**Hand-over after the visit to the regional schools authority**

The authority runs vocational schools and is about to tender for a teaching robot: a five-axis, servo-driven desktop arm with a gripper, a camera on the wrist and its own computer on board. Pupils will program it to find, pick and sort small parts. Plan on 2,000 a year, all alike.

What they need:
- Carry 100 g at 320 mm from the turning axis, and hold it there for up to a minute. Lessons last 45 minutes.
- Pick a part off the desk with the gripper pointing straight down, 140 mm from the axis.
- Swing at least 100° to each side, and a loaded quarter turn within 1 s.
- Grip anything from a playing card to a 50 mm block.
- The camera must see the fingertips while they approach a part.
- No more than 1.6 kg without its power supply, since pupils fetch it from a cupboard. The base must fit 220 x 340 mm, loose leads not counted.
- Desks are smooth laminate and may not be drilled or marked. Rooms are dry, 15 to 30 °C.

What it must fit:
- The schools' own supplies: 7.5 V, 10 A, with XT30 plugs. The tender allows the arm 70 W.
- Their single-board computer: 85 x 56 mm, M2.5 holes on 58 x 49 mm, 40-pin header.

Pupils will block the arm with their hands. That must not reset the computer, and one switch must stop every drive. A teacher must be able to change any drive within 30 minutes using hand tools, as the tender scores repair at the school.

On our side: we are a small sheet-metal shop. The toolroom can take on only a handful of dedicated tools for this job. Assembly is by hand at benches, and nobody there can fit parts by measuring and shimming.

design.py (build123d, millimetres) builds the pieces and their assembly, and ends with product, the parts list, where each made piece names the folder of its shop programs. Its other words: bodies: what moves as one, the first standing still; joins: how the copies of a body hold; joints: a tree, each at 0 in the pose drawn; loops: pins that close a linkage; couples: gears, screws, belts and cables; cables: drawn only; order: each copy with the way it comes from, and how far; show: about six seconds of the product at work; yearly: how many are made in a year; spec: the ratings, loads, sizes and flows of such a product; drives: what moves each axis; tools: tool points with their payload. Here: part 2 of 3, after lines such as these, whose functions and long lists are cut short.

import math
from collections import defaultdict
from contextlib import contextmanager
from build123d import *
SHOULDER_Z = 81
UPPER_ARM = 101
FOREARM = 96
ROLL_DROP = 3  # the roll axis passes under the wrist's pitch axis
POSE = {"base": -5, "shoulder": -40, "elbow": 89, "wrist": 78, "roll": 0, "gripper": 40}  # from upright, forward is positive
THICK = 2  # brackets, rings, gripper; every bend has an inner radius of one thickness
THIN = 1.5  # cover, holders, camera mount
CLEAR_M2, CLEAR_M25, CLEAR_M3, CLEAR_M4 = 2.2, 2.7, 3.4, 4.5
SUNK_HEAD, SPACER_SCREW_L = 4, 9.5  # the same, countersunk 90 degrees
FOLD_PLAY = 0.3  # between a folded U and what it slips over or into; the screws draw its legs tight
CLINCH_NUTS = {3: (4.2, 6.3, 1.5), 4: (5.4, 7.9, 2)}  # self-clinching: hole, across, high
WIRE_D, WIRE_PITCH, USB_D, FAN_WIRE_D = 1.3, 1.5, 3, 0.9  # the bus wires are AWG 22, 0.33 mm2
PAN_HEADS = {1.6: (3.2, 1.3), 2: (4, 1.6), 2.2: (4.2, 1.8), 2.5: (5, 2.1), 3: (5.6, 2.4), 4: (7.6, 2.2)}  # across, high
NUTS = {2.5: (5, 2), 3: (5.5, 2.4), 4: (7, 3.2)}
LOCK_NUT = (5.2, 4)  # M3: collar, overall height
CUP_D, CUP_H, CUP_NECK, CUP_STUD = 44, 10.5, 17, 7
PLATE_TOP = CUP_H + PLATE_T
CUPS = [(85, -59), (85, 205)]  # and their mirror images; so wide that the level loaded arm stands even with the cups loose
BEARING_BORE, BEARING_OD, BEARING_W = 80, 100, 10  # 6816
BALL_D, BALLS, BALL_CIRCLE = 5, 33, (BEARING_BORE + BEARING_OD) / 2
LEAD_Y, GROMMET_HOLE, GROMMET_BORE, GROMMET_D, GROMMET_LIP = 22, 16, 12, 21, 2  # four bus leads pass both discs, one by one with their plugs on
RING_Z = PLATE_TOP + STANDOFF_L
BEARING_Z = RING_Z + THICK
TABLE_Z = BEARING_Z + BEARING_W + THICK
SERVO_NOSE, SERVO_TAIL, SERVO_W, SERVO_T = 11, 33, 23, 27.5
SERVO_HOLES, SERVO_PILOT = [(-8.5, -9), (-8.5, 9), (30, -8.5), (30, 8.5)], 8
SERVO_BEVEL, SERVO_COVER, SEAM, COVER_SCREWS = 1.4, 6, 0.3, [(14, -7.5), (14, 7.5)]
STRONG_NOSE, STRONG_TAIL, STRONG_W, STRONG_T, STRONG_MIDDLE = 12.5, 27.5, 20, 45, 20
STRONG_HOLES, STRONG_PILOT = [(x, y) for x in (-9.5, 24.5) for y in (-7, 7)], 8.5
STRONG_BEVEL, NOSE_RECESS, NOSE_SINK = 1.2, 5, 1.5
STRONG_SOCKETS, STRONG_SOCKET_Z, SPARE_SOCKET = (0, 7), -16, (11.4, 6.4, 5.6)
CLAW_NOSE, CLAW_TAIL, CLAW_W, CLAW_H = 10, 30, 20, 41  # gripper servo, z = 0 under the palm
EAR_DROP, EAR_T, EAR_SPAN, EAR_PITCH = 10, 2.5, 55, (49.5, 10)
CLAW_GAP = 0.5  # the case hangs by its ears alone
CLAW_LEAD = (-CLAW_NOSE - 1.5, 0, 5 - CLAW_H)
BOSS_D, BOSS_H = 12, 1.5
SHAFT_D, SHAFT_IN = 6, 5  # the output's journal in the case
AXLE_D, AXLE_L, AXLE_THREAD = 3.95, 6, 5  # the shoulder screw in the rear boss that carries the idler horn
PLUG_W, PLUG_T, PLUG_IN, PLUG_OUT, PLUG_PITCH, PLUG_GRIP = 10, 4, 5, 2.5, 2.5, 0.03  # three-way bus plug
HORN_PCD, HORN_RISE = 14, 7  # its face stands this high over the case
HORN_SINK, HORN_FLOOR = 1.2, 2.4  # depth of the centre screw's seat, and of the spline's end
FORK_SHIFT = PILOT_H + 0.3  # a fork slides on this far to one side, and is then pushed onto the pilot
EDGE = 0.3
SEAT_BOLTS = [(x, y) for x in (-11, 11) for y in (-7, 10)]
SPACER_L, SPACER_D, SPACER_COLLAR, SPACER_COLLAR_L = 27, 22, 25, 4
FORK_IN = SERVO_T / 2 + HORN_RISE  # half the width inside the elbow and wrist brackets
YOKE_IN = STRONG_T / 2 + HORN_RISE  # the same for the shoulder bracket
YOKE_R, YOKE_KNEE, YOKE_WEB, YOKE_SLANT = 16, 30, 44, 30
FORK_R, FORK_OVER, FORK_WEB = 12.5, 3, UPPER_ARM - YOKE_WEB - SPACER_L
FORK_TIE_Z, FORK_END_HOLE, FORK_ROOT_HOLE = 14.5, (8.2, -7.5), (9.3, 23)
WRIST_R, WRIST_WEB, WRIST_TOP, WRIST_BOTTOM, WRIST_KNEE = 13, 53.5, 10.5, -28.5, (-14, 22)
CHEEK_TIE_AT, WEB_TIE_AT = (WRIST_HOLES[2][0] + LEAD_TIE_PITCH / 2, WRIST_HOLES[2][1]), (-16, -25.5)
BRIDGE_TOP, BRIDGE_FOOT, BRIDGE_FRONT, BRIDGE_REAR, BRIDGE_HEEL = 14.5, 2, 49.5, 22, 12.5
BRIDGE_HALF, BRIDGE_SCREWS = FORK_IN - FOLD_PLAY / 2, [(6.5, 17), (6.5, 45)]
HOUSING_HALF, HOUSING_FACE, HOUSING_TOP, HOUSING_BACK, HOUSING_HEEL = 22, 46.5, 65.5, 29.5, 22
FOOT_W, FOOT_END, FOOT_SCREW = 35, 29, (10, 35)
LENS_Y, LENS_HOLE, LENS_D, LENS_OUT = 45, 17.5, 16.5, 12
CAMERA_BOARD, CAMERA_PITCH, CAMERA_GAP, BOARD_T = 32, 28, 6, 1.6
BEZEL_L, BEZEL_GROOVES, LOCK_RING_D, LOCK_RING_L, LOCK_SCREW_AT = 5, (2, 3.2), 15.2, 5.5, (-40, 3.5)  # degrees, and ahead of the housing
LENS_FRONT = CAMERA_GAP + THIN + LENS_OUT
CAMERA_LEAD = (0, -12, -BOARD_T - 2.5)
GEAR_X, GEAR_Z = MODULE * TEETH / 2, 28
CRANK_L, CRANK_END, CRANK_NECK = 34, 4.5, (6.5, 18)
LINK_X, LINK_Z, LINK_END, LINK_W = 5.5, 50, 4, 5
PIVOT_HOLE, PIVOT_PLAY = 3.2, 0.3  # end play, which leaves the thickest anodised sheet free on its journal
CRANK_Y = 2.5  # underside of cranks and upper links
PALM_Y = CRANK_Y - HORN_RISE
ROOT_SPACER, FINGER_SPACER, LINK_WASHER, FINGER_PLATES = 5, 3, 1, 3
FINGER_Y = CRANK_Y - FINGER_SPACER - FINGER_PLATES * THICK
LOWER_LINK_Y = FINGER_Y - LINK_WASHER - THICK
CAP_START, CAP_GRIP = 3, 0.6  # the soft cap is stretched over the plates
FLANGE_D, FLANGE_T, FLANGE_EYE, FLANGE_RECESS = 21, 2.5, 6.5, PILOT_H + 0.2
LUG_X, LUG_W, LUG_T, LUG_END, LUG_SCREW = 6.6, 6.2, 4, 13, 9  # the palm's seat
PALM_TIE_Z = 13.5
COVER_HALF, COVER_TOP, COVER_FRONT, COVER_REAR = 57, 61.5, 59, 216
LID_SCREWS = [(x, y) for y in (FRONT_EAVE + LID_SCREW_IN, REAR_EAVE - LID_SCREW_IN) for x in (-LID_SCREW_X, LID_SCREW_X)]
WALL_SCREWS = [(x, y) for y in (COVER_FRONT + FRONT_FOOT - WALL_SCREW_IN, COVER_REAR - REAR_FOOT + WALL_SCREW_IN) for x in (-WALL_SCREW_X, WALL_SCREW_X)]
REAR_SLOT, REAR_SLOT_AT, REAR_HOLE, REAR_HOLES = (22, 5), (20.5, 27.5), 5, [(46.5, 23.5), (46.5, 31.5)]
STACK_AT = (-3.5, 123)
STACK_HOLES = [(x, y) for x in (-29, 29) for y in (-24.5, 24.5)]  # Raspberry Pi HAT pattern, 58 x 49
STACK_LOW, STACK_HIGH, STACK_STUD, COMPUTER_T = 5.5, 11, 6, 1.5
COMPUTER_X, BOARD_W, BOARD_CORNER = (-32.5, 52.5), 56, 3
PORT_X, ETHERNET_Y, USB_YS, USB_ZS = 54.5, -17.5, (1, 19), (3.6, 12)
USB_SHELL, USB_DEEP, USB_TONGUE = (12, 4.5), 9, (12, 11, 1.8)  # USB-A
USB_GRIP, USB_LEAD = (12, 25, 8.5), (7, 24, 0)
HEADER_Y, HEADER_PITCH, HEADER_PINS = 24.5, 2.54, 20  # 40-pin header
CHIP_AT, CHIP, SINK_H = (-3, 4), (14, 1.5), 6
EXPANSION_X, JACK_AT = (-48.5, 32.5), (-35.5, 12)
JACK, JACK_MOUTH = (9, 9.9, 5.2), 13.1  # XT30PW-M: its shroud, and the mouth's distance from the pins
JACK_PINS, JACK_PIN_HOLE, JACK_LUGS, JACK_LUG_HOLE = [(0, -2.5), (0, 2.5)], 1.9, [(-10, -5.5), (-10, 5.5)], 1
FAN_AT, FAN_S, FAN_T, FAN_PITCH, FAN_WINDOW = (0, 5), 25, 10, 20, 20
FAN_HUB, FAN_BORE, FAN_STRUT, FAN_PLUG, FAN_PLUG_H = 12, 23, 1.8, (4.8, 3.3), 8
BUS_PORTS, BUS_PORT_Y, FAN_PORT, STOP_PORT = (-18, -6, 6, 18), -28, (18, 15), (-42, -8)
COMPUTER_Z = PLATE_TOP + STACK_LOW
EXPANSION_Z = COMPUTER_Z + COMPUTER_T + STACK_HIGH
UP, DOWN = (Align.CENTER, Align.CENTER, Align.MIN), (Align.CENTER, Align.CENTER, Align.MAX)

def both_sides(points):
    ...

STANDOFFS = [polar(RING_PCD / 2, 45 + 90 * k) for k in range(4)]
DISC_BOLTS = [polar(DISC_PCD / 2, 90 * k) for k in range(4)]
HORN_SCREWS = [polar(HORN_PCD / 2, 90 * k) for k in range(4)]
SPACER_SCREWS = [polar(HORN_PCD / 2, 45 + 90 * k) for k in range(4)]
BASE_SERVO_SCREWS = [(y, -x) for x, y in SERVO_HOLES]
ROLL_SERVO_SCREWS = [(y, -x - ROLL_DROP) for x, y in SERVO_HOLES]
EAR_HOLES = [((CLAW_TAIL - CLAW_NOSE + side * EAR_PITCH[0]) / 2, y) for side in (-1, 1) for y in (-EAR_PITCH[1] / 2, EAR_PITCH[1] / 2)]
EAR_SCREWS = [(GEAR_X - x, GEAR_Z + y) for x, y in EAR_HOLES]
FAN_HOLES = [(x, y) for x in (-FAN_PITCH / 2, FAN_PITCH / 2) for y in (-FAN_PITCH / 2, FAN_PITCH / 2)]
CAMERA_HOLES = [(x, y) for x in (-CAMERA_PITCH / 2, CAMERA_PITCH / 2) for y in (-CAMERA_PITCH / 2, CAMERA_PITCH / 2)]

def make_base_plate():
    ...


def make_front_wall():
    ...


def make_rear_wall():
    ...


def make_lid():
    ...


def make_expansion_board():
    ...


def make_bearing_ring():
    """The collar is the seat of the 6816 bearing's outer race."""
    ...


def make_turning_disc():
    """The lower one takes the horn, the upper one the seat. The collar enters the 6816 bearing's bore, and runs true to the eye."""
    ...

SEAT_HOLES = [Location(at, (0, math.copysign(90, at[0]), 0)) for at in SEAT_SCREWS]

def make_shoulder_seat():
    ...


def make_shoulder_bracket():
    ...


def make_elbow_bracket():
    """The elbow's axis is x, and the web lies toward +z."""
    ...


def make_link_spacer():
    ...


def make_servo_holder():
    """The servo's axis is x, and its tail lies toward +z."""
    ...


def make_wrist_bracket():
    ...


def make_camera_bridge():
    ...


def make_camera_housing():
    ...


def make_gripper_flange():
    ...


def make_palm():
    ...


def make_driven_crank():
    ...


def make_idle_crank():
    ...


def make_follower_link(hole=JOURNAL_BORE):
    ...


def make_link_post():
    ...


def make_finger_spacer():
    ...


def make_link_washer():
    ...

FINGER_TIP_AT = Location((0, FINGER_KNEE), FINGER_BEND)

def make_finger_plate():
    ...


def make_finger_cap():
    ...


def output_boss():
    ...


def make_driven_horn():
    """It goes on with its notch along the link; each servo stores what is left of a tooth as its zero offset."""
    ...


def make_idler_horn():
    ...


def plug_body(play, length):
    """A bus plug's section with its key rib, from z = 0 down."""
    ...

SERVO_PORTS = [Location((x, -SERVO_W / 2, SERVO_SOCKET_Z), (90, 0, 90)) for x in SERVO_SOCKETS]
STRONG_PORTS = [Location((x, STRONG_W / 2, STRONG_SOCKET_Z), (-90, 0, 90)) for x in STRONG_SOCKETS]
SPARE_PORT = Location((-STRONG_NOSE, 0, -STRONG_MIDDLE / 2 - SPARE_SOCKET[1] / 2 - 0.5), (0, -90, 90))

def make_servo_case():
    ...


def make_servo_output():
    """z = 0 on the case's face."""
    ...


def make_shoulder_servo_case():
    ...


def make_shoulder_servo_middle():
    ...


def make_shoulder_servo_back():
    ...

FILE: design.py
def make_shoulder_servo_socket():
    """The third socket, in the nose; z = 0 at its mouth."""
    with BuildPart() as socket:
        Box(*SPARE_SOCKET, align=DOWN)
        add(plug_body(-PLUG_GRIP, PLUG_IN), mode=Mode.SUBTRACT)
        with Locations((0, 0, -PLUG_IN)), GridLocations(PLUG_PITCH, 1, 3, 1):
            Cylinder(0.35, PLUG_IN - 1, align=UP)
    return socket.part


def make_gripper_servo_case():
    middle, length = (CLAW_TAIL - CLAW_NOSE) / 2, CLAW_TAIL + CLAW_NOSE
    with BuildPart() as case:
        with BuildSketch(Plane.XY.offset(-CLAW_GAP)):
            with Locations((middle, 0)):
                RectangleRounded(length, CLAW_W, 1.5)
        extrude(amount=CLAW_GAP - CLAW_H)
        fillet(case.edges().group_by(Axis.Z)[0], 1)
        with Locations((CLAW_TAIL, 0, 0)):  # the gear cover steps down over the motor
            Box(14, CLAW_W, 8, mode=Mode.SUBTRACT)
        with Locations((middle, 0, -CLAW_H)), GridLocations(length - 6, CLAW_W - 6, 2, 2):  # heads of the case's screws
            Cylinder(1.7, 0.6, align=DOWN)
        with BuildSketch(Plane.XY.offset(8 - CLAW_H)):  # seam of the bottom cover
            with Locations((middle, 0)):
                Rectangle(length + 1, CLAW_W + 1)
                RectangleRounded(length - 0.6, CLAW_W - 0.6, 1.5, mode=Mode.SUBTRACT)
        extrude(amount=-0.6, mode=Mode.SUBTRACT)
        with BuildSketch(Plane.XY.offset(-EAR_DROP)):
            with Locations((middle, 0)):
                RectangleRounded(EAR_SPAN, CLAW_W - 2, 1.5)
            with Locations(*EAR_HOLES):
                Circle(CLEAR_M3 / 2, mode=Mode.SUBTRACT)
        extrude(amount=-EAR_T)
        with BuildSketch(Plane.YZ.offset(-CLAW_NOSE)):  # the lead's grommet
            with Locations(CLAW_LEAD[1:]):
                SlotOverall(9, 4.5)
        extrude(amount=CLAW_LEAD[0] + CLAW_NOSE)
        Cylinder(BOSS_D / 2, CLAW_GAP, align=DOWN)
        add(output_boss())
        Hole(SHAFT_D / 2 + 0.02, SHAFT_IN)
    return case.part


def make_bus_plug():
    """z = 0 at the socket's mouth."""
    with BuildPart() as plug:
        add(plug_body(0, PLUG_IN))
        chamfer(plug.edges().group_by(Axis.Z)[0], EDGE)
        Box(PLUG_W + 1, PLUG_T + 0.6, PLUG_OUT, align=UP)
    return plug.part


# ================================================================ bought: bearing, cups, camera
def bearing_race(bore, outside):
    with BuildPart() as race:
        with BuildSketch(Plane.XZ) as section:
            with Locations(((bore + outside) / 4, BEARING_W / 2)):
                Rectangle((outside - bore) / 2, BEARING_W)
            chamfer(section.vertices(), 0.4)
            with Locations((BALL_CIRCLE / 2, BEARING_W / 2)):
                Circle(BALL_D * 0.52, mode=Mode.SUBTRACT)
        revolve(axis=Axis.Z)
    return race.part


def make_outer_race():
    return bearing_race(BALL_CIRCLE + 0.6 * BALL_D, BEARING_OD)


def make_inner_race():
    return bearing_race(BEARING_BORE, BALL_CIRCLE - 0.6 * BALL_D)


def make_ball_cage():
    with BuildPart() as cage:
        with BuildSketch(Plane.XZ):
            with Locations((BALL_CIRCLE / 2, BEARING_W / 2 + 0.2 * BALL_D)):
                Rectangle(0.35 * BALL_D, 0.8 * BALL_D)
        revolve(axis=Axis.Z)
        with Locations((0, 0, BEARING_W / 2)), PolarLocations(BALL_CIRCLE / 2, BALLS):
            Sphere(BALL_D / 2)
    return cage.part


def make_suction_cup():
    rim, neck = CUP_D / 2, CUP_NECK / 2
    with BuildPart() as cup:
        with BuildSketch(Plane.XZ):
            with BuildLine():
                ThreePointArc((rim, 0.7), ((rim + neck) / 2, 5), (neck, CUP_H - 2))
                Polyline((neck, CUP_H - 2), (neck, CUP_H), (2, CUP_H), (2, CUP_H + CUP_STUD), (0, CUP_H + CUP_STUD), (0, 6))  # M4 stud
                ThreePointArc((0, 6), (rim / 2, 4.6), (rim - 1.5, 0))
                Polyline((rim - 1.5, 0), (rim, 0), (rim, 0.7))
            make_face()
        revolve(axis=Axis.Z)
    return cup.part


def make_camera_board():
    """z = 0 on the side of the sensor."""
    with BuildPart() as board:
        with BuildSketch():
            RectangleRounded(CAMERA_BOARD, CAMERA_BOARD, 2)
        extrude(amount=-BOARD_T)
        with Locations(*CAMERA_HOLES):
            Hole(CLEAR_M2 / 2)
        with Locations((0, CAMERA_LEAD[1], -BOARD_T)):  # four-pin plug
            Box(10, 8, 5, align=(Align.CENTER, Align.MIN, Align.MAX))
    return board.part


LOCK_SCREW = Rot(0, 0, LOCK_SCREW_AT[0]) * Location((LOCK_RING_D / 2 + 0.6, 0, CAMERA_GAP + THIN + LOCK_SCREW_AT[1]), (0, 90, 0))


def make_camera_lens():
    with BuildPart() as lens:
        Box(17, 17, 4, align=UP)
        Cylinder(7, CAMERA_GAP + THIN + LOCK_RING_L, align=UP)
        with Locations((0, 0, CAMERA_GAP + THIN)), PolarLocations(LOCK_RING_D / 2 - 0.6, 16, LOCK_SCREW_AT[0]):  # ribs of the lock ring
            Box(1.2, 1.2, LOCK_RING_L - 0.5, align=UP)
        Cylinder(6, LENS_FRONT, align=UP)  # M12 barrel
        with Locations((0, 0, LENS_FRONT)):
            Cylinder(LENS_D / 2, BEZEL_L, align=DOWN)
            chamfer(lens.edges().group_by(Axis.Z)[-1], 0.8)
            CounterSinkHole(4.5, 6, 1.5, 140)
        with Locations(*[(0, 0, LENS_FRONT - back) for back in BEZEL_GROOVES]):
            Torus(LENS_D / 2, SEAM, mode=Mode.SUBTRACT)
        with Locations(LOCK_SCREW):  # M1.6, for the screw that locks the focus
            Cylinder(1.5, 1.5, align=DOWN)
            Hole(1.6 / 2, 3.5)
    return lens.part


def make_camera_glass():
    with BuildPart() as glass:
        with BuildSketch(Plane.XZ):
            with BuildLine():
                Polyline((0, LENS_FRONT), (0, LENS_FRONT - 1.5), (4.5, LENS_FRONT - 1.5), (4.5, LENS_FRONT - 1))
                TangentArc((0, LENS_FRONT), (4.5, LENS_FRONT - 1), tangent=(1, 0))
            make_face()
        revolve(axis=Axis.Z)
    return glass.part


# ================================================================ bought: computer and what stands on the boards
def make_computer_board():
    """z = 0 on its upper side."""
    with BuildPart() as board:
        with BuildSketch():
            with Locations((sum(COMPUTER_X) / 2, 0)):
                RectangleRounded(COMPUTER_X[1] - COMPUTER_X[0], BOARD_W, BOARD_CORNER)
        extrude(amount=-COMPUTER_T)
        with Locations(*STACK_HOLES):
            Hole(CLEAR_M25 / 2)
        with Locations(CHIP_AT):
            Box(CHIP[0], CHIP[0], CHIP[1], align=UP)
        with Locations((13, 4), (27, -12)):  # memory and port controller
            Box(9, 11, 1, align=UP)
        with Locations((COMPUTER_X[0] + 5, 0, -COMPUTER_T)):  # memory card
            Box(14, 12, 1.5, align=DOWN)
    return board.part


MOUTH = (Align.MAX, Align.CENTER, Align.MIN)  # ports open toward +x at x = 0


def make_network_port():
    with BuildPart() as port:
        Box(21, 16, 13.5, align=MOUTH)
        with Locations((0, 0, 4)):  # RJ45
            Box(14, 12, 7, align=MOUTH, mode=Mode.SUBTRACT)
        with Locations((0, 0, 1.2)):
            Box(14, 6, 3, align=MOUTH, mode=Mode.SUBTRACT)
    return port.part


def make_usb_port():
    with BuildPart() as port:
        Box(17, 13.5, 15.5, align=MOUTH)
        with Locations(*[(0, 0, z) for z in USB_ZS]):
            Box(2 * USB_DEEP, USB_SHELL[0] - PLUG_GRIP, USB_SHELL[1] - PLUG_GRIP, mode=Mode.SUBTRACT)
            with Locations((-0.5, 0, PLUG_GRIP / 2)):  # the tongue's seat
                Box(*USB_TONGUE[:2], USB_TONGUE[2] - PLUG_GRIP, align=MOUTH, mode=Mode.SUBTRACT)
    return port.part


def make_usb_tongue():
    with BuildPart() as tongue:
        with Locations((-0.5, 0, 0)):
            Box(*USB_TONGUE, align=MOUTH)
    return tongue.part


def make_usb_plug():
    with BuildPart() as plug:
        with BuildSketch(Plane.XY.offset(-USB_GRIP[2] / 2)):
            with Locations((0.5, -8)):
                RectangleRounded(*USB_GRIP[:2], 2, align=(Align.MIN, Align.MIN))
        extrude(amount=USB_GRIP[2])
        chamfer(plug.faces().filter_by(Axis.Z).edges(), 0.8)
        with Locations(Location(USB_LEAD, (90, 0, 0))):  # the lead leaves sideways
            Cone(2.2, 3, 8, align=UP)
        with Locations((1, 0, -USB_SHELL[1] / 2)):
            Box(USB_DEEP + 1, *USB_SHELL, align=MOUTH)
        with Locations((0, 0, -0.05)):
            Box(USB_DEEP, 11.2, 1.95, align=MOUTH, mode=Mode.SUBTRACT)
    return plug.part


def make_pin_header():
    with BuildPart() as header:
        Box(HEADER_PINS * HEADER_PITCH, 2 * HEADER_PITCH, 2.5, align=UP)
        with GridLocations(HEADER_PITCH, HEADER_PITCH, HEADER_PINS, 2):
            Box(0.64, 0.64, 8.5, align=UP)
    return header.part


def make_header_socket():
    """Hangs under the board from z = 0."""
    with BuildPart() as socket:
        Box(HEADER_PINS * HEADER_PITCH, 5, STACK_HIGH - 2.5, align=DOWN)
        with Locations((0, 0, -2)), GridLocations(HEADER_PITCH, HEADER_PITCH, HEADER_PINS, 2):
            Box(0.7, 0.7, 7, align=DOWN, mode=Mode.SUBTRACT)
    return socket.part


def make_heat_sink():
    with BuildPart() as sink:
        Box(CHIP[0], CHIP[0], SINK_H, align=UP)
        with Locations((0, 0, 1.5)), GridLocations(2.6, 1, 5, 1):
            Box(1.6, CHIP[0], SINK_H, align=UP, mode=Mode.SUBTRACT)
    return sink.part


BUS_MOUTH = Location((0, 0, 2.9), (90, 0, 0))


def make_bus_socket():
    """Lies on the board and opens toward -y."""
    with BuildPart() as socket:
        Box(PLUG_W + 1.4, 7, 6.2, align=(Align.CENTER, Align.MIN, Align.MIN))
        with Locations(BUS_MOUTH):
            add(plug_body(-PLUG_GRIP, PLUG_IN), mode=Mode.SUBTRACT)
    return socket.part


def make_power_socket():
    """XT30PW-M, keyed by two bevelled corners; stands on its pins, and opens toward -x."""
    length, wide, high = JACK
    with BuildPart() as socket:
        with BuildSketch(Plane.YZ.offset(-JACK_MOUTH)):
            Rectangle(wide, high, align=(Align.CENTER, Align.MIN))
        extrude(amount=length)
        with BuildSketch(Plane.YZ.offset(-JACK_MOUTH)) as mouth:
            with Locations((0, high / 2)):
                Rectangle(wide - 1.2, high - 1.2)
            chamfer(mouth.vertices().group_by(Axis.X)[-1], 1)
        extrude(amount=length - 2.5, mode=Mode.SUBTRACT)
        with BuildSketch(Plane.YZ.offset(1)):
            with Locations(*[(y, high / 2) for _, y in JACK_PINS]):
                Circle(1)
        extrude(amount=-JACK_MOUTH)
        with Locations((JACK_LUGS[0][0], 0)):
            Box(1.4, 2 * JACK_LUGS[1][1] + 1, 0.5, align=UP)
        for legs, hole, top in ((JACK_PINS, JACK_PIN_HOLE, high / 2), (JACK_LUGS, JACK_LUG_HOLE, 0.5)):
            with Locations(*[(x, y, top) for x, y in legs]):
                Cylinder(hole / 2 - 0.1, top + BOARD_T, align=DOWN)
    return socket.part


def make_fan_socket():
    with BuildPart() as socket:
        Box(6, 4.5, 6, align=UP)
        with Locations((0, 0, 1.5)):
            Box(FAN_PLUG[0] - PLUG_GRIP, FAN_PLUG[1] - PLUG_GRIP, 5, align=UP, mode=Mode.SUBTRACT)
    return socket.part


def make_fan_plug():
    with BuildPart() as plug:
        with Locations((0, 0, 1.5)):
            Box(*FAN_PLUG, FAN_PLUG_H - 1.5, align=UP)
    return plug.part


def make_fan_frame():
    with BuildPart() as frame:
        with BuildSketch():
            RectangleRounded(FAN_S, FAN_S, 2)
        extrude(amount=FAN_T)
        Hole(FAN_BORE / 2)
        Cylinder(FAN_HUB / 2, FAN_STRUT, align=UP)
        with PolarLocations(FAN_S / 4, 4):
            Box(FAN_S / 2, 1.6, FAN_STRUT, align=UP)
        Cylinder(1, FAN_T - 3, align=UP)  # spindle
        with Locations(*FAN_HOLES):
            Hole(CLEAR_M25 / 2)
    return frame.part


def make_fan_rotor():
    with BuildPart() as rotor:
        with Locations((0, 0, FAN_STRUT + 0.1)):
            Cylinder(FAN_HUB / 2, FAN_T - FAN_STRUT - 0.6, align=UP)
        with Locations((0, 0, (FAN_T + FAN_STRUT) / 2)), PolarLocations(8, 7):
            Box(5.4, 0.7, 7, rotation=(40, 0, 0))
        Cylinder(1.03, FAN_T - 2.9, align=UP, mode=Mode.SUBTRACT)
    return rotor.part


def make_grommet():
    """For a sheet between z = 0 and -THICK."""
    with BuildPart() as grommet:
        with Locations((0, 0, GROMMET_LIP / 2), (0, 0, -THICK - GROMMET_LIP / 2)):
            Cylinder(GROMMET_D / 2, GROMMET_LIP)
        fillet(grommet.edges().filter_by(GeomType.CIRCLE), 0.8)
        Cylinder(GROMMET_HOLE / 2, THICK, align=DOWN)
        Hole(GROMMET_BORE / 2)
    return grommet.part


def make_cable_tie(pitch, t, head_z, lead=USB_D):
    """Through two holes of a sheet that lies between z = 0 and -t; it grips a lead of this thickness, which passes over z = 0 along y."""
    with BuildPart() as tie:
        with BuildSketch(Plane.XZ):
            with Locations((0, (lead - t) / 2)):
                RectangleRounded(pitch + 1, lead + t + 2, 1.2)
                Rectangle(pitch - 1, lead + t, mode=Mode.SUBTRACT)
        extrude(amount=1.25, both=True)
        with Locations((pitch / 2, 0, head_z)):
            Box(5, 4.7, 3.6, align=UP)
    return tie.part


# ================================================================ bought: fasteners
def make_screw(d, length):
    """Pan head with a cross recess; M4 has a button head with a socket, and 2.2 a tapping point."""
    across, high = PAN_HEADS[d]
    rim, point = (0.15 if d == 4 else 0.45) * high, (0.2, 1.8) if d == 2.2 else (0.38 * d, 0.12 * d)
    with BuildPart() as screw:
        with BuildSketch(Plane.XZ):
            with BuildLine():
                Polyline((0.22 * across, high), (0, high), (0, -length), (point[0], -length), (d / 2, point[1] - length), (d / 2, 0), (across / 2, 0), (across / 2, rim))
                RadiusArc((across / 2, rim), (0.22 * across, high), -0.55 * across)
            make_face()
        revolve(axis=Axis.Z)
        with BuildSketch(Plane.XY.offset(high)):
            if d == 4:
                RegularPolygon(1.25, 6, major_radius=False)
            else:
                Rectangle(0.55 * across, 0.13 * across)
                Rectangle(0.13 * across, 0.55 * across)
        extrude(amount=-0.6 * high, mode=Mode.SUBTRACT)
    return screw.part


def make_holder_screw():
    """2.2 tapping screw, countersunk; z = 0 on top of its head."""
    with BuildPart() as screw:
        with BuildSketch(Plane.XZ):
            Polygon((0, 0), (0, -SPACER_SCREW_L), (0.2, -SPACER_SCREW_L), (1.1, 1.8 - SPACER_SCREW_L), (1.1, 1.1 - SUNK_HEAD / 2), (SUNK_HEAD / 2, 0), align=None)
        revolve(axis=Axis.Z)
        with BuildSketch():
            Rectangle(2, 0.5)
            Rectangle(0.5, 2)
        extrude(amount=-0.7, mode=Mode.SUBTRACT)
    return screw.part


def make_idler_screw():
    """Pan head shoulder screw; z = 0 under its head."""
    with BuildPart() as screw:
        add(make_screw(3, AXLE_L + AXLE_THREAD))
        Cylinder(AXLE_D / 2, AXLE_L, align=DOWN)
    return screw.part


def hexagon(flats, high):
    with BuildPart() as body:
        Cylinder(0.59 * flats, high, align=UP)
        chamfer(body.edges().filter_by(GeomType.CIRCLE), 0.08 * flats)
        with BuildSketch():
            RegularPolygon(flats / 2, 6, major_radius=False)
        extrude(amount=high, mode=Mode.INTERSECT)
    return body.part


def make_nut(d):
    with BuildPart() as nut:
        add(hexagon(*NUTS[d]))
        Hole(d / 2)
    return nut.part


def make_lock_nut():
    with BuildPart() as nut:
        add(hexagon(*NUTS[3]))
        Cylinder(LOCK_NUT[0] / 2, LOCK_NUT[1], align=UP)
        fillet(nut.edges().group_by(Axis.Z)[-1], 0.5)
        Hole(3 / 2)
    return nut.part


def make_dome_nut():
    with BuildPart() as nut:
        add(hexagon(*NUTS[4]))
        Cylinder(3.3, 8, align=UP)
        fillet(nut.edges().group_by(Axis.Z)[-1], 3.2)
        Cylinder(4 / 2, 5.5, align=UP, mode=Mode.SUBTRACT)
    return nut.part


def make_clinch_nut(d):
    hole, across, high = CLINCH_NUTS[d]
    with BuildPart() as nut:
        Cylinder(across / 2, high, align=UP)
        Cylinder(hole / 2, 0.9, align=DOWN)
        Hole(d / 2)
    return nut.part


def make_standoff(d, flats, length, depth):
    with BuildPart() as standoff:
        add(hexagon(flats, length))
        with Locations((0, 0, 0), (0, 0, length)):
            Hole(d / 2, depth)
    return standoff.part


def make_board_standoff():
    with BuildPart() as standoff:
        add(hexagon(5, STACK_HIGH))
        Cylinder(2.5 / 2, STACK_STUD, align=DOWN)
        with Locations((0, 0, STACK_HIGH)):
            Hole(2.5 / 2, STACK_STUD)
    return standoff.part


def make_sleeve(bore, outside, length):
    with BuildPart() as sleeve:
        Cylinder(outside / 2, length, align=UP)
        Hole(bore / 2)
    return sleeve.part


# ================================================================ frames of the links
WORLD = Location()
FLIP, OVER = Rot(180, 0, 0), Rot(0, 180, 0)
TABLE = Rot(0, 0, POSE["base"])
UPPER = TABLE * Pos(0, 0, SHOULDER_Z) * Rot(POSE["shoulder"], 0, 0)
ELBOW = UPPER * Pos(0, 0, UPPER_ARM)
FORE = ELBOW * Rot(POSE["elbow"], 0, 0)
WRIST = FORE * Pos(0, 0, FOREARM) * Rot(POSE["wrist"], 0, 0)
HAND = WRIST * Pos(0, -ROLL_DROP, WRIST_WEB - THICK + HORN_RISE) * Rot(0, 0, POSE["roll"])
JAW = HAND * Rot(90, 0, 0)  # for the gripper's flat pieces; its z points down
STACK = Pos(*STACK_AT, 0)

X, Y, Z = Vector(1, 0, 0), Vector(0, 1, 0), Vector(0, 0, 1)


def point(frame, *at):
    return (frame * Pos(*at)).position


def heading(frame, way):
    return point(frame, way) - frame.position


def facing(origin, z, x):
    return Plane(origin, x, z).location


def spots(frame, points, z=0, turn=WORLD):
    return [frame * Pos(x, y, z) * turn for x, y in points]


def plain(vector):
    return [round(v, 4) for v in vector]


# ================================================================ where each copy sits, in the order of assembly
PLACES, BODIES, JOINS, STEPS = defaultdict(list), defaultdict(list), [], [[]]


def place(piece, body, *places):
    """Seats copies of a piece on a body, and gives their names."""
    names = [f"{piece}-{len(PLACES[piece]) + k + 1}" for k in range(len(places))]
    PLACES[piece] += places
    BODIES[body] += names
    return names


def step(names, way, travel=40, last=None):
    """last: a short move across the way, with which they reach their place."""
    STEPS[-1].append({"put": names, "path": [plain(last), plain(way * travel)]} if last else {"put": names, "from": plain(way), "travel": travel})
    return names


def put(piece, body, *places, way=None, travel=40):
    """Seats copies in one step; they come along their own z unless a way is given."""
    return step(place(piece, body, *places), way or heading(places[0], Z), travel)


def join(how, ones, others):
    JOINS.extend([a, b, how] for a, b in zip(ones, others * len(ones) if len(others) == 1 else others))


@contextmanager
def group(name, way, travel=80, last=None):
    """What is put inside is built aside, and then fitted as one."""
    STEPS.append([])
    yield
    steps = STEPS.pop()
    STEPS[-1].append({"group": name, "steps": steps})
    step(["@" + name], way, travel, last)


def servo(kind, body, case, other, horn, way):
    """A servo's case on one body, and its output, under the horn's place, on the other."""
    step(place(f"{kind} case", body, case) + place(f"{kind} output", other, horn * Pos(0, 0, -HORN_RISE)), way, 60)


def screw_horn(body, horn, t=THICK):
    put("Horn screw", body, *spots(horn, HORN_SCREWS, t))


def fit_horn(body, horn, piece="Driven horn"):
    put(piece, body, horn)
    put("Centre screw", body, horn * Pos(0, 0, -HORN_SINK))


def fit_idler(body, idler):
    """Inside its fork, before that goes on."""
    step(place("Idler horn", body, idler), heading(idler, Y), 40, heading(idler, -Z) * FORK_SHIFT)
    screw_horn(body, idler)


def screw_fork(body, horn, idler, case_body):
    """The pilot and four screws fix the driven cheek; the idler floats on its screw's shoulder, and so takes up the fork's width."""
    screw_horn(body, horn)
    put("Idler screw", case_body, idler * Pos(0, 0, BOSS_H + AXLE_L - HORN_RISE))


def horn_pair(frame, half, side=1):
    return [frame * facing(X * s * half, X * s, Z) for s in (side, -side)]


def plug(body, port, socket):
    join("press", put("Bus plug", body, port, travel=6), [socket])  # held by sprung contacts and a friction ramp, and pulled by hand


def tie(piece, body, at, sheet):
    STEPS[-1].append({"put": place(piece, body, at), "in_place": "tied"})
    join("tie", STEPS[-1][-1]["put"], [sheet])


# Screws in metal threads without a lock nut carry a thread-locking patch, which their names leave out

# ---- plate, cups and base servo
put("Base plate", "frame", Pos(0, 0, CUP_H))
join("press", put("Clinch standoff", "frame", *spots(STACK, STACK_HOLES, CUP_H), way=-Z), ["Base plate-1"])
put("Suction cup", "frame", *spots(WORLD, both_sides(CUPS)), way=-Z)
put("Dome nut", "frame", *spots(WORLD, both_sides(CUPS), PLATE_TOP, Rot(0, 0, 90)))
BASE_SERVO, BASE_HORN = facing((0, 0, PLATE_TOP + SERVO_T / 2), Z, -Y), TABLE * Pos(0, 0, RING_Z)
servo("Servo", "frame", BASE_SERVO, "table", TABLE * Pos(0, 0, PLATE_TOP + SERVO_T + HORN_RISE), Z)
put("Case screw", "frame", *spots(BASE_SERVO, SERVO_HOLES[2:], SERVO_T / 2))

# ---- turntable
put("Table standoff", "frame", *spots(WORLD, STANDOFFS, PLATE_TOP))
put("Screw M4x10", "frame", *spots(WORLD, STANDOFFS, CUP_H, FLIP))
put("Bearing ring", "frame", Pos(0, 0, RING_Z))
with group("lower disc", Z):  # its horn has no centre screw and floats on the spline, so the bearing alone carries the arm
    lower_disc = put("Turning disc", "table", BASE_HORN)
    join("press", put("Clinch nut M4", "table", *spots(BASE_HORN, DISC_BOLTS, 0, FLIP), travel=5), lower_disc)
    put("Driven horn", "table", BASE_HORN, way=-Z)
    put("Grommet", "table", BASE_HORN * Pos(0, LEAD_Y, THICK))
    screw_horn("table", BASE_HORN)
RACES = Pos(0, 0, BEARING_Z)
step(place("Outer race", "frame", RACES) + place("Ball cage", "frame", RACES) + place("Inner race", "table", RACES), Z)
SEAT = TABLE * Pos(0, 0, TABLE_Z)
with group("seat", Z):
    put("Turning disc", "table", SEAT * OVER, way=Z)
    put("Grommet", "table", SEAT * Pos(0, LEAD_Y))
    put("Shoulder seat", "table", SEAT)
    put("Screw M3x8", "table", *spots(SEAT, SEAT_BOLTS, -THICK, FLIP))
    put("Black nut M3", "table", *spots(SEAT, SEAT_BOLTS, THICK))
put("Screw M4x16", "table", *spots(SEAT, DISC_BOLTS))  # to 0.4 N m, crosswise: the discs spring over the race, and more would lift the horn off its spline
put("Bearing ring", "frame", Pos(0, 0, TABLE_Z) * OVER, way=Z, travel=50)
put("Screw M4x20", "frame", *spots(WORLD, STANDOFFS, TABLE_Z))  # to 0.4 N m, crosswise: the rings spring over the race
put("Base servo screw", "frame", *spots(WORLD, BASE_SERVO_SCREWS, CUP_H, FLIP))  # last, when collars, pilot and spline have centred the servo
for port in SERVO_PORTS:
    plug("frame", BASE_SERVO * port, "Servo case-1")

# ---- shoulder servo
SHOULDER_SERVO = TABLE * facing((0, 0, SHOULDER_Z), X, Y)
SHOULDER_HORN, SHOULDER_IDLER = horn_pair(UPPER, YOKE_IN)
sections = [name for part in ("case", "middle", "back") for name in place(f"Shoulder servo {part}", "table", SHOULDER_SERVO)]
step(sections + place("Shoulder servo socket", "table", SHOULDER_SERVO * SPARE_PORT) + place("Shoulder servo output", "upper arm", SHOULDER_HORN * Pos(0, 0, -HORN_RISE)), Z)
join("glue", ["Shoulder servo socket-1"], sections[2:])  # sold soldered to the servo's own board
put("Case screw", "table", *spots(SHOULDER_SERVO, STRONG_HOLES[:2], STRONG_T / 2 - NOSE_SINK))
for hole in SEAT_HOLES:
    put("Seat screw", "table", SEAT * hole)
fit_horn("upper arm", SHOULDER_HORN)
for port in STRONG_PORTS:
    plug("table", SHOULDER_SERVO * port, "Shoulder servo back-1")

# ---- upper arm
ELBOW_HORN, ELBOW_IDLER = horn_pair(ELBOW, FORK_IN)
with group("upper arm", heading(UPPER, Z), last=heading(SHOULDER_HORN, Z) * FORK_SHIFT):
    put("Link spacer", "upper arm", UPPER * Pos(0, 0, YOKE_WEB + SPACER_L / 2))
    for piece, frame, web in (("Shoulder bracket", UPPER, YOKE_WEB), ("Elbow bracket", ELBOW * FLIP, FORK_WEB)):
        put(piece, "upper arm", frame, way=heading(frame, -Z))
        put("Spacer screw", "upper arm", *spots(frame, SPACER_SCREWS, web - THICK, FLIP), travel=70)
    fit_idler("upper arm", SHOULDER_IDLER)
    fit_idler("upper arm", ELBOW_IDLER)
screw_fork("upper arm", SHOULDER_HORN, SHOULDER_IDLER, "table")

# ---- forearm: two servos tail to tail, the second with its output on the far side
WRIST_HORN, WRIST_IDLER = horn_pair(WRIST, FORK_IN, -1)
FORE_ENDS = [FORE, FORE * Pos(0, 0, FOREARM) * OVER]
FORE_SERVOS = [end * facing((0, 0, 0), X, Z) for end in FORE_ENDS]
with group("forearm", heading(UPPER, Z), last=heading(ELBOW_IDLER, Z) * FORK_SHIFT):
    put("Link spacer", "forearm", FORE * Pos(0, 0, FOREARM / 2))
    for k, (end, case, other, horn) in enumerate(zip(FORE_ENDS, FORE_SERVOS, ("upper arm", "wrist"), (ELBOW_HORN, WRIST_HORN))):
        put("Servo holder", "forearm", end, way=heading(end, -Z))
        put("Holder screw", "forearm", *spots(end, SPACER_SCREWS, SERVO_TAIL, FLIP))
        servo("Servo", "forearm", case, other, horn, heading(end, -Z))
        for side in (WORLD, FLIP):
            put("Case screw", "forearm", *spots(case * side, SERVO_HOLES[2:], (SERVO_T + FOLD_PLAY) / 2 + THIN))
        fit_horn(other, horn)
        for port in SERVO_PORTS[:2 - k]:
            plug("forearm", case * port, f"Servo case-{k + 2}")
screw_fork("upper arm", ELBOW_HORN, ELBOW_IDLER, "forearm")
ELBOW_TIE = ELBOW * facing((-FORK_IN - THICK, 0, -FORK_TIE_Z), -X, -Y)
tie("Cable tie", "upper arm", ELBOW_TIE, "Elbow bracket-1")

# ---- wrist and camera
ROLL_SERVO, ROLL_HORN = WRIST * facing((0, -ROLL_DROP, WRIST_WEB - THICK - SERVO_T / 2), Z, -Y), HAND * Rot(0, 0, 45)
CAMERA = WRIST * Pos(0, LENS_Y, HOUSING_FACE - THIN - CAMERA_GAP)
with group("wrist", heading(WRIST, Z), last=heading(WRIST_HORN, Z) * FORK_SHIFT):
    put("Wrist bracket", "wrist", WRIST)
    with group("camera", heading(WRIST, Y), 40):
        put("Camera bridge", "wrist", WRIST)
        put("Camera housing", "wrist", WRIST, way=heading(WRIST, Y))
        FOOT = WRIST * facing((0, BRIDGE_TOP, 0), -Y, X)
        put("Screw M3x8", "wrist", *spots(FOOT, both_sides([FOOT_SCREW]), THIN))
        put("Lock nut", "wrist", *spots(FOOT, both_sides([FOOT_SCREW]), -THIN, FLIP), travel=60)
        put("Camera screw", "wrist", *spots(CAMERA, CAMERA_HOLES, CAMERA_GAP + THIN))
        put("Camera spacer", "wrist", *spots(CAMERA, CAMERA_HOLES, CAMERA_GAP, FLIP))
        step([name for part in ("board", "lens", "glass") for name in place(f"Camera {part}", "wrist", CAMERA)], heading(WRIST, -Z), 50)
        join("glue", ["Camera glass-1", "Camera board-1"], ["Camera lens-1"])  # sold as one: the glass behind a retaining ring, the lens holder bonded round the sensor
        put("Camera screw", "wrist", *spots(CAMERA, CAMERA_HOLES, -BOARD_T, FLIP))
        put("Lens screw", "wrist", CAMERA * LOCK_SCREW)
    for side in (1, -1):
        put("Screw M3x8", "wrist", *[WRIST * facing((side * (FORK_IN + THICK), y, z), X * side, Z) for y, z in BRIDGE_SCREWS])
        put("Lock nut", "wrist", *[WRIST * facing((side * (BRIDGE_HALF - THIN), y, z), X * -side, Z) for y, z in BRIDGE_SCREWS], travel=12)
    servo("Servo", "wrist", ROLL_SERVO, "hand", ROLL_HORN, heading(WRIST, -Z))
    put("Case screw", "wrist", *spots(WRIST, ROLL_SERVO_SCREWS, WRIST_WEB))
    fit_idler("wrist", WRIST_IDLER)
screw_fork("wrist", WRIST_HORN, WRIST_IDLER, "forearm")
fit_horn("hand", ROLL_HORN)
put("Gripper flange", "hand", HAND)
put("Horn screw", "hand", *spots(HAND, SPACER_SCREWS[1:], FLANGE_T))


# ---- gripper
def above(frame, y):
    """A piece whose z points up, with its origin at height y in the gripper."""
    return frame * Pos(0, 0, -y) * FLIP


def below(frame, y):
    """A piece that hangs down from height y in the gripper."""
    return frame * Pos(0, 0, -y)


OPEN = POSE["gripper"]
SIDES = {"near": 1, "far": -1}
CRANKS = {name: JAW * Pos(s * GEAR_X, GEAR_Z) * Rot(0, 0, -s * OPEN) for name, s in SIDES.items()}
LINKS = {name: JAW * Pos(s * LINK_X, LINK_Z) * Rot(0, 0, -s * OPEN) for name, s in SIDES.items()}
KNUCKLES = {name: LINKS[name] * Pos(0, CRANK_L) * Rot(0, 0, s * OPEN) for name, s in SIDES.items()}
HEELS = {name: CRANKS[name] * Pos(0, CRANK_L) for name in SIDES}
CLAW_SERVO, CLAW_HORN = HAND * facing((GEAR_X, PALM_Y, GEAR_Z), Y, -X), above(CRANKS["near"], CRANK_Y)
TOP_Y, FINGER_TOP, HAND_UP = CRANK_Y + THICK, CRANK_Y - FINGER_SPACER, heading(HAND, Y)

with group("gripper", heading(HAND, Z), 40):
    put("Palm", "hand", below(JAW, PALM_Y + THICK))
    put("Black screw M3x6", "hand", *spots(below(JAW, PALM_Y + THICK), EAR_SCREWS, 0, FLIP))
    put("Ear spacer", "hand", *spots(below(JAW, PALM_Y), EAR_SCREWS))
    put("Screw M3x16", "hand", below(CRANKS["far"], PALM_Y))
    put("Link post", "hand", above(CRANKS["far"], PALM_Y + THICK))
    put("Idle crank", "far crank", below(CRANKS["far"], TOP_Y), way=HAND_UP)
    put("Lock nut", "hand", above(CRANKS["far"], TOP_Y + PIVOT_PLAY))
    servo("Gripper servo", "hand", CLAW_SERVO, "near crank", CLAW_HORN, -HAND_UP)
    put("Screw M3x6", "hand", *spots(below(JAW, PALM_Y - EAR_DROP - EAR_T), EAR_SCREWS))
    fit_horn("near crank", CLAW_HORN, "Gripper horn")
    put("Driven crank", "near crank", below(CRANKS["near"], TOP_Y), way=HAND_UP)
    put("Horn screw", "near crank", *spots(CLAW_HORN, HORN_SCREWS[1::2], THICK))
    for name, side in SIDES.items():
        finger, knuckle, heel, link = f"{name} finger", KNUCKLES[name], HEELS[name], LINKS[name]
        put("Link post", "hand", above(link, PALM_Y + THICK))
        put("Follower link", f"{name} upper link", below(link, TOP_Y), way=HAND_UP)
        put("Pivot screw", "hand", above(link, TOP_Y + PIVOT_PLAY))
        put("Pivot screw", finger, above(knuckle, TOP_Y + PIVOT_PLAY), above(heel, TOP_Y + PIVOT_PLAY))
        put("Finger spacer", finger, above(knuckle, FINGER_TOP), above(heel, FINGER_TOP), way=-HAND_UP)
        middle = below(knuckle, (FINGER_TOP + FINGER_Y) / 2) * Rot(0, 90 - 90 * side, 0)
        with group(finger, -HAND_UP, 40):  # the cap binds the three plates
            plates = [name for k in range(FINGER_PLATES) for name in put("Finger plate", finger, middle * Pos(0, 0, (side * (k - 1) - 0.5) * THICK), way=-HAND_UP)]
            join("press", put("Finger cap", finger, middle * FINGER_TIP_AT * facing((0, CAP_START, 0), Y, X)), plates[1:2])
        put("Lock nut", finger, below(heel, FINGER_Y))
        put("Link washer", finger, below(knuckle, FINGER_Y))
        put("Finger spacer", "hand", below(link, PALM_Y))
        put("Follower link", f"{name} lower link", below(link, LOWER_LINK_Y + THICK))
        put("Lock nut", "hand", below(link, LOWER_LINK_Y - PIVOT_PLAY))
        put("Lock nut", finger, below(knuckle, LOWER_LINK_Y - PIVOT_PLAY))
put("Screw M3x6", "hand", *spots(below(JAW, PALM_Y), both_sides([(LUG_X, LUG_SCREW)])))
for port in SERVO_PORTS:  # through the notch in the far cheek
    plug("wrist", ROLL_SERVO * port, "Servo case-4")
tie("Lead tie", "wrist", WRIST * facing((-FORK_IN - THICK, *CHEEK_TIE_AT), -X, Y), "Wrist bracket-1")
tie("Lead tie", "wrist", WRIST * facing((*WEB_TIE_AT, WRIST_WEB), Z, Y), "Wrist bracket-1")
tie("Lead tie", "hand", HAND * facing((0, PALM_Y, PALM_TIE_Z), -Y, Z), "Palm-1")

# ---- computer and expansion board
COMPUTER, EXPANSION = STACK * Pos(0, 0, COMPUTER_Z + COMPUTER_T), STACK * Pos(0, 0, EXPANSION_Z)
EXPANSION_TOP = EXPANSION * Pos(0, 0, BOARD_T)
FAN, BUS_SOCKETS = EXPANSION_TOP * Pos(FAN_AT), spots(EXPANSION_TOP, [(x, BUS_PORT_Y) for x in BUS_PORTS])
USB_PLUG = COMPUTER * Pos(PORT_X, USB_YS[1], USB_ZS[1])
computer = place("Computer board", "frame", COMPUTER)
usb_ports = place("USB port", "frame", *spots(COMPUTER, [(PORT_X, y) for y in USB_YS]))
ports = usb_ports + place("Network port", "frame", COMPUTER * Pos(PORT_X, ETHERNET_Y)) + place("Pin header", "frame", COMPUTER * Pos(0, HEADER_Y))
tongues = [place(f"{colour} USB tongue", "frame", *[COMPUTER * Pos(PORT_X, y, z) for z in USB_ZS]) for colour, y in zip(("Blue", "Black"), USB_YS)]
step(computer + ports + tongues[0] + tongues[1], Z)
join("solder", ports, computer)
for pair, port in zip(tongues, usb_ports):
    join("press", pair, [port])  # sold latched in the port's shell
join("glue", put("Heat sink", "frame", COMPUTER * Pos(*CHIP_AT, CHIP[1])), computer)  # by its thermal tape
put("Board standoff", "frame", *spots(COMPUTER, STACK_HOLES))
with group("expansion board", Z):
    board = put("Expansion board", "frame", EXPANSION)
    join("solder", put("Header socket", "frame", EXPANSION * Pos(0, HEADER_Y), way=-Z), board)
    join("solder", put("Power socket", "frame", EXPANSION_TOP * Pos(JACK_AT)), board)
    join("solder", put("Bus socket", "frame", *BUS_SOCKETS), board)
    join("solder", put("Fan socket", "frame", *spots(EXPANSION_TOP, [FAN_PORT, STOP_PORT])), board)  # the second takes the stop button's lead
    step(place("Fan frame", "frame", FAN) + place("Fan rotor", "fan", FAN), Z)
    put("Screw M2.5x14", "frame", *spots(FAN, FAN_HOLES, FAN_T))
    put("Nut M2.5", "frame", *spots(FAN, FAN_HOLES, -BOARD_T, FLIP))
    join("press", put("Fan plug", "frame", EXPANSION_TOP * Pos(FAN_PORT)), ["Fan socket-1"])  # sprung contacts
put("Screw M2.5x6", "frame", *spots(EXPANSION_TOP, STACK_HOLES))
join("press", put("USB plug", "frame", USB_PLUG, way=X), ["USB port-2"])  # held by the port's spring tabs

# ---- cover
for wall, ends, way in (("Front wall", slice(0, 2), X), ("Rear wall", slice(2, 4), Z)):
    with group(wall.lower(), way, 150):
        sheet = put(wall, "frame", WORLD)
        join("press", put("Clinch nut", "frame", *spots(WORLD, WALL_SCREWS[ends], PLATE_TOP + THIN), travel=5), sheet)
        join("press", put("Clinch nut", "frame", *spots(WORLD, LID_SCREWS[ends], COVER_TOP - THIN, FLIP), travel=5), sheet)
put("Screw M3x6", "frame", *spots(WORLD, WALL_SCREWS, CUP_H, FLIP))
for k, socket in enumerate(BUS_SOCKETS):  # through the front wall's slots
    plug("frame", socket * BUS_MOUTH, f"Bus socket-{k + 1}")
WALL_TIE = facing((-REAR_HOLES[0][0], COVER_REAR - THIN, (REAR_HOLES[0][1] + REAR_HOLES[1][1]) / 2), -Y, Z)
tie("Wall tie", "frame", WALL_TIE, "Rear wall-1")
put("Lid", "frame", Pos(0, 0, COVER_TOP), travel=20)
put("Lid screw", "frame", *spots(WORLD, LID_SCREWS, COVER_TOP + THIN), travel=20)

# ================================================================ leads
# Rails: 7.5 V, 10 A from the adapter through the keyed XT30 socket, a 10 A fuse with its clamp diode and the switch's transistor. From there
#   5 V, 3 A (2.3 A at the inlet) from the step-down converter to the computer (header pins 2 and 4), the fan and, through the computer's USB port, the camera;
#   3.3 V, 0.1 A from the 5 V to the bus buffers and the sensor port;
#   7.5 V, 7 A to the servos through a current limiter, which folds back below 5 V, and cuts them after 0.1 s at its limit, or above 8.3 V. Lifting 0.1 kg from level with the gripper shut takes 6.7 A.
#   Once the servos' rail is off, a resistor is switched across it, so that the motors brake the arm's fall.
#   The two rails never take more than 9.3 A: in a stall only the servos' rail sags, the adapter stays in regulation, and the computer runs on.
# Each of the four bus ports has a resettable fuse that holds 3 A, the rating of plugs and sockets; the wires bear 5 A. It cuts its port off in a lasting stall.
# Each servo holds its own motor driver and angle sensor, and has no brake. Three wires (ground, 7.5 V, data) reach each one:
#   port 1 -> base -> shoulder; port 2 -> the shoulder's second socket, so that two plugs share its 4 A; port 3 -> roll -> gripper; port 4 -> elbow -> wrist.
#   With 0.1 kg held level, ports 1 and 2 together carry 1.9 A, port 3 1.5 A and port 4 1.8 A; each port bears its servos' rated torques at once.
# Fan: two wires from its plug on the expansion board. Camera: the USB lead. The power switch is the stop button, on a lead of its own: its closed contact holds the switch's transistor on, so a cut or unplugged lead also stops every drive.
FRAMES = {"frame": WORLD, "table": TABLE, "upper arm": UPPER, "forearm": FORE, "wrist": WRIST, "hand": HAND}


def cable(d, start, way_points, end, finish="black rubber"):
    """start and end: (body, point, way out of the plug); between them the lead runs smoothly through (body, point)."""
    bodies, points = zip(start[:2], *way_points, end[:2])
    ways = [start[2], *[((b - a).normalized() + (c - b).normalized()).normalized() for a, b, c in zip(points, points[1:], points[2:])], -end[2]]
    return {"d": d, "finish": finish, "through": [[body, plain(p), plain(w)] for body, p, w in zip(bodies, points, ways)]}


def bus_lead(start, route, end):
    """Three wires side by side, from (body, plug) through (body, point, across, layer) to (body, plug). Leads on one way lie in layers. Each wire joins like pins."""
    middles = [point(start[1], 0, 0, PLUG_OUT), *[point(FRAMES[body], at) for body, at, *_ in route], point(end[1], 0, 0, PLUG_OUT)]
    rows = []
    for (body, _, across, *layer), before, middle, after in zip(route, middles, middles[1:], middles[2:]):
        ahead = ((middle - before).normalized() + (after - middle).normalized()).normalized()
        over = ahead.cross(heading(FRAMES[body], across)).normalized()
        rows.append((body, middle + over * sum(layer) * WIRE_PITCH, over.cross(ahead)))
    wires, pin_pitch = [], math.copysign(PLUG_PITCH, heading(start[1], X).dot(rows[0][2]))
    for k in (-1, 0, 1):
        ends = [(body, point(mouth, k * pin_pitch, 0, PLUG_OUT), heading(mouth, Z)) for body, mouth in (start, end)]
        wires.append(cable(WIRE_D, ends[0], [(body, middle + across * k * WIRE_PITCH) for body, middle, across in rows], ends[1]))
    return wires


def on_top(route):
    return [(*row, 1) for row in route]


def turned_over(route):
    """The same way and layer, for a lead that has taken half a twist."""
    return [(body, at, -across, -sum(layer)) for body, at, across, *layer in route]


def through_discs(x):
    return [("table", (x, LEAD_Y + 0.5, z), X) for z in (RING_Z - 3, BEARING_Z + BEARING_W / 2, TABLE_Z)]


CLAW_PORT = CLAW_SERVO * facing(Vector(CLAW_LEAD) + X * PLUG_OUT, -X, Y)
TO_BASE = [("frame", (-22, 72, 35), X), ("frame", (-23, 45, 29), X), ("frame", (-23, 20, 27), X + Z), ("frame", (-22, 4, 27), Z)]
FROM_BASE = [("frame", (-28, -9, 24), -Z), ("frame", (-34, 8, 18), -Z)]
FROM_PORT = [("frame", (-13, 72, 35), X), ("frame", (-17, 50, 36), X + Z), *[("frame", at, Z) for at in [(-22, 25, 36), (-28, 10, 35), (-37, 8, 28), (-36, 19, 21)]]]
TO_SHOULDER = [
    ("frame", (-26, 31, 17), -Z), ("frame", (-12, 33, 20), X - Z), ("frame", (-3, 25, 32), X),  # slack for the base
    *through_discs(-2.4), ("table", (-4, 29, 71), X), ("table", (-9, 30, 89), X), ("table", (-14, 19, 98), X),
]
TO_ARM = [
    ("frame", (23, 48, 24), X), ("frame", (30, 22, 17), X), ("frame", (29, 3, 18), X + Z), ("frame", (20, 4, 26), X + Z), ("frame", (11, 18, 33), X + Z),  # slack for the base
    *through_discs(2.4), ("table", (3, 29, 71), X), ("table", (5, 30, 90), X),
    ("table", (8, 16, 95), X), ("upper arm", (11, -11, 20), X), ("upper arm", (9, -10, 33), X), ("upper arm", (-2, 11, 35), X),  # slack for the shoulder
    ("upper arm", (-7, 17.5, 43), X), ("upper arm", (-7, 14.5, 57), X), ("upper arm", (-6, 14.5, 73), X), ("upper arm", (-5, 18, 95), X), ("upper arm", (-4, 20, 119), X),  # slack for the elbow
]
TO_ELBOW = [("frame", (20, 72, 34), X), *TO_ARM, ("forearm", (-1, 24, -4), X)]
TO_WRIST = [  # half a twist beside the spacer, as the two servos' sockets are keyed opposite ways
    *[("forearm", at, X) for at in [(-1, 19, 15.5), (-4, 13, 25), (-6, 13, 35)]], ("forearm", (-7, 13, 48), Y),
    *[("forearm", at, -X) for at in [(-6, 13, 61), (-3, 13, 76), (-1, 19, 87.5)]],
]
TO_ROLL = [
    ("frame", (12, 72, 35), X), *on_top(TO_ARM), ("forearm", (-8, 26, -2), X), ("forearm", (-14, 16, 20), X), ("forearm", (-19, 9, 38), X + Y), ("forearm", (-21, 2, 61), Y), ("forearm", (-26, 0, 80), Y),
    ("wrist", (-26.5, -3, 5), Y), ("wrist", (-FORK_IN - THICK - WIRE_D / 2, *CHEEK_TIE_AT), Y), ("wrist", (-25.5, -5, 28), Y), ("wrist", (-22.5, -5.5, 36), Y + Z - X),  # over the wrist's axis
]
TO_GRIPPER = [  # between its two ties hangs a bight of 115 mm, of which the longest way round the flange takes 90
    ("wrist", (-23, -16, 39), Z), ("wrist", (-28.5, -23, 47), Z + Y), ("wrist", (-25, -25.5, 54.5), Y), ("wrist", (*WEB_TIE_AT, WRIST_WEB + WIRE_D / 2), Y),
    ("wrist", (-3, -28, 56), Y), ("wrist", (5, -37, 59), X + Z), ("wrist", (1, -51, 62), Z), ("hand", (-14, -47, 7), Z), ("hand", (-22, -31, 10), Z), ("hand", (-18, -15, 13), Z), ("hand", (-9, -7.5, 14), Z),
    ("hand", (0, PALM_Y - WIRE_D / 2, PALM_TIE_Z + 0.7), Z), ("hand", (9, -7.5, 14), Z), ("hand", (18, -22, 14), Z), ("hand", (26, -37, 13.5), Y + Z), ("hand", (34.5, -40.5, 20), Y),
]
TO_CAMERA = [
    ("wrist", (-3, 24, 30)), ("wrist", (-14, 20, 19)), ("wrist", (-26, 14, 11)), ("wrist", (-31, 2, 0)), ("forearm", (-26, 9, 66)), ("forearm", (-24, 9, 33)), ("upper arm", (-27.5, -4, 107)),
    *[("upper arm", (-FORK_IN - THICK - USB_D / 2, 4, UPPER_ARM - FORK_TIE_Z + along)) for along in (2, -2)], ("upper arm", (-26.5, 7, 73)), ("upper arm", (-21, 18, 58)), ("upper arm", (-27, 27, 36)), ("table", (-42, 38, 74)),
    ("frame", (-68, 54, 52)), ("frame", (-94, 70, 22)), ("frame", (-128, 108, 3)), ("frame", (-134, 158, 2)), ("frame", (-114, 183, 10)), ("frame", (-89, 193, 22)), ("frame", (-70, 212, 27)),  # slack for base and shoulder
    *[("frame", tuple(point(WALL_TIE, 0, along, USB_D / 2))) for along in (2, -2)], ("frame", (-30, 209, 23)), ("frame", (-12, 197, 16)), ("frame", (30, 195, 17)), ("frame", (55, 186, 28)),
]
PORTS = [("frame", socket * BUS_MOUTH) for socket in BUS_SOCKETS]
CABLES = [
    *bus_lead(PORTS[0], TO_BASE, ("frame", BASE_SERVO * SERVO_PORTS[0])),
    *bus_lead(("frame", BASE_SERVO * SERVO_PORTS[1]), FROM_BASE + TO_SHOULDER + [("table", (-16, 10, 99), X)], ("table", SHOULDER_SERVO * STRONG_PORTS[1])),
    *bus_lead(PORTS[1], FROM_PORT + turned_over(on_top(TO_SHOULDER) + [("table", (-16, 5, 103), X)]), ("table", SHOULDER_SERVO * STRONG_PORTS[0])),
    *bus_lead(PORTS[2], TO_ROLL, ("wrist", ROLL_SERVO * SERVO_PORTS[0])),
    *bus_lead(("wrist", ROLL_SERVO * SERVO_PORTS[1]), TO_GRIPPER, ("hand", CLAW_PORT)),
    *bus_lead(PORTS[3], TO_ELBOW, ("forearm", FORE_SERVOS[0] * SERVO_PORTS[0])),
    *bus_lead(("forearm", FORE_SERVOS[0] * SERVO_PORTS[1]), TO_WRIST, ("forearm", FORE_SERVOS[1] * SERVO_PORTS[0])),
    cable(USB_D, ("wrist", point(CAMERA, CAMERA_LEAD), heading(CAMERA, -Y)), [(body, point(FRAMES[body], at)) for body, at in TO_CAMERA], ("frame", point(USB_PLUG, USB_LEAD), Y)),
    *[cable(FAN_WIRE_D, ("frame", point(FAN, FAN_S / 2, side, FAN_STRUT), X), [("frame", point(EXPANSION_TOP, FAN_PORT[0] + side, FAN_PORT[1] - 6, FAN_PLUG_H + 2))], ("frame", point(EXPANSION_TOP, FAN_PORT[0] + side, FAN_PORT[1], FAN_PLUG_H), Z), finish) for side, finish in ((-1, "red plastic"), (1, "black plastic"))],
]


def copies(piece, shape):
    return [at * shape for at in PLACES[piece]]


if __name__ == "__main__":
    assembly = Compound(children=[
        *copies("Base plate", make_base_plate()),  # Base plate
        *copies("Front wall", make_front_wall()),  # Front wall
        *copies("Rear wall", make_rear_wall()),  # Rear wall
        *copies("Lid", make_lid()),  # Lid
        *copies("Expansion board", make_expansion_board()),  # Expansion board
        *copies("Shoulder seat", make_shoulder_seat()),  # Shoulder seat
        *copies("Shoulder bracket", make_shoulder_bracket()),  # Shoulder bracket
        *copies("Elbow bracket", make_elbow_bracket()),  # Elbow bracket
        *copies("Wrist bracket", make_wrist_bracket()),  # Wrist bracket
        *copies("Camera bridge", make_camera_bridge()),  # Camera bridge
        *copies("Camera housing", make_camera_housing()),  # Camera housing
        *copies("Gripper flange", make_gripper_flange()),  # Gripper flange
        *copies("Palm", make_palm()),  # Palm
        *copies("Driven crank", make_driven_crank()),  # Driven crank
        *copies("Idle crank", make_idle_crank()),  # Idle crank
        *copies("Bearing ring", make_bearing_ring()),  # Bearing ring
        *copies("Turning disc", make_turning_disc()),  # Turning disc
        *copies("Link spacer", make_link_spacer()),  # Link spacer
        *copies("Servo holder", make_servo_holder()),  # Servo holder
        *copies("Follower link", make_follower_link()),  # Follower link
        *copies("Finger plate", make_finger_plate()),  # Finger plate
        *copies("Finger cap", make_finger_cap()),  # Finger cap
        *copies("Link post", make_link_post()),  # Link post
        *copies("Finger spacer", make_finger_spacer()),  # Finger spacer
        *copies("Link washer", make_link_washer()),  # Link washer
        *copies("Driven horn", make_driven_horn()),  # Driven horn
        *copies("Gripper horn", make_driven_horn()),  # Gripper horn
        *copies("Idler horn", make_idler_horn()),  # Idler horn
        *copies("Servo case", make_servo_case()),  # Servo case
        *copies("Servo output", make_servo_output()),  # Servo output
        *copies("Shoulder servo case", make_shoulder_servo_case()),  # Shoulder servo case
        *copies("Shoulder servo middle", make_shoulder_servo_middle()),  # Shoulder servo middle
        *copies("Shoulder servo back", make_shoulder_servo_back()),  # Shoulder servo back
        *copies("Shoulder servo socket", make_shoulder_servo_socket()),  # Shoulder servo socket
        *copies("Gripper servo case", make_gripper_servo_case()),  # Gripper servo case
        *copies("Outer race", make_outer_race()),  # Outer race
        *copies("Inner race", make_inner_race()),  # Inner race
        *copies("Ball cage", make_ball_cage()),  # Ball cage
        *copies("Suction cup", make_suction_cup()),  # Suction cup
        *copies("Camera board", make_camera_board()),  # Camera board
        *copies("Camera lens", make_camera_lens()),  # Camera lens
        *copies("Camera glass", make_camera_glass()),  # Camera glass
        *copies("Computer board", make_computer_board()),  # Computer board
        *copies("Network port", make_network_port()),  # Network port
        *copies("USB port", make_usb_port()),  # USB port
        *copies("Pin header", make_pin_header()),  # Pin header
        *copies("Heat sink", make_heat_sink()),  # Heat sink
        *copies("Fan frame", make_fan_frame()),  # Fan frame
        *copies("Fan rotor", make_fan_rotor()),  # Fan rotor
        *copies("Header socket", make_header_socket()),  # Header socket
        *copies("Power socket", make_power_socket()),  # Power socket
        *copies("Bus socket", make_bus_socket()),  # Bus socket
        *copies("Bus plug", make_bus_plug()),  # Bus plug
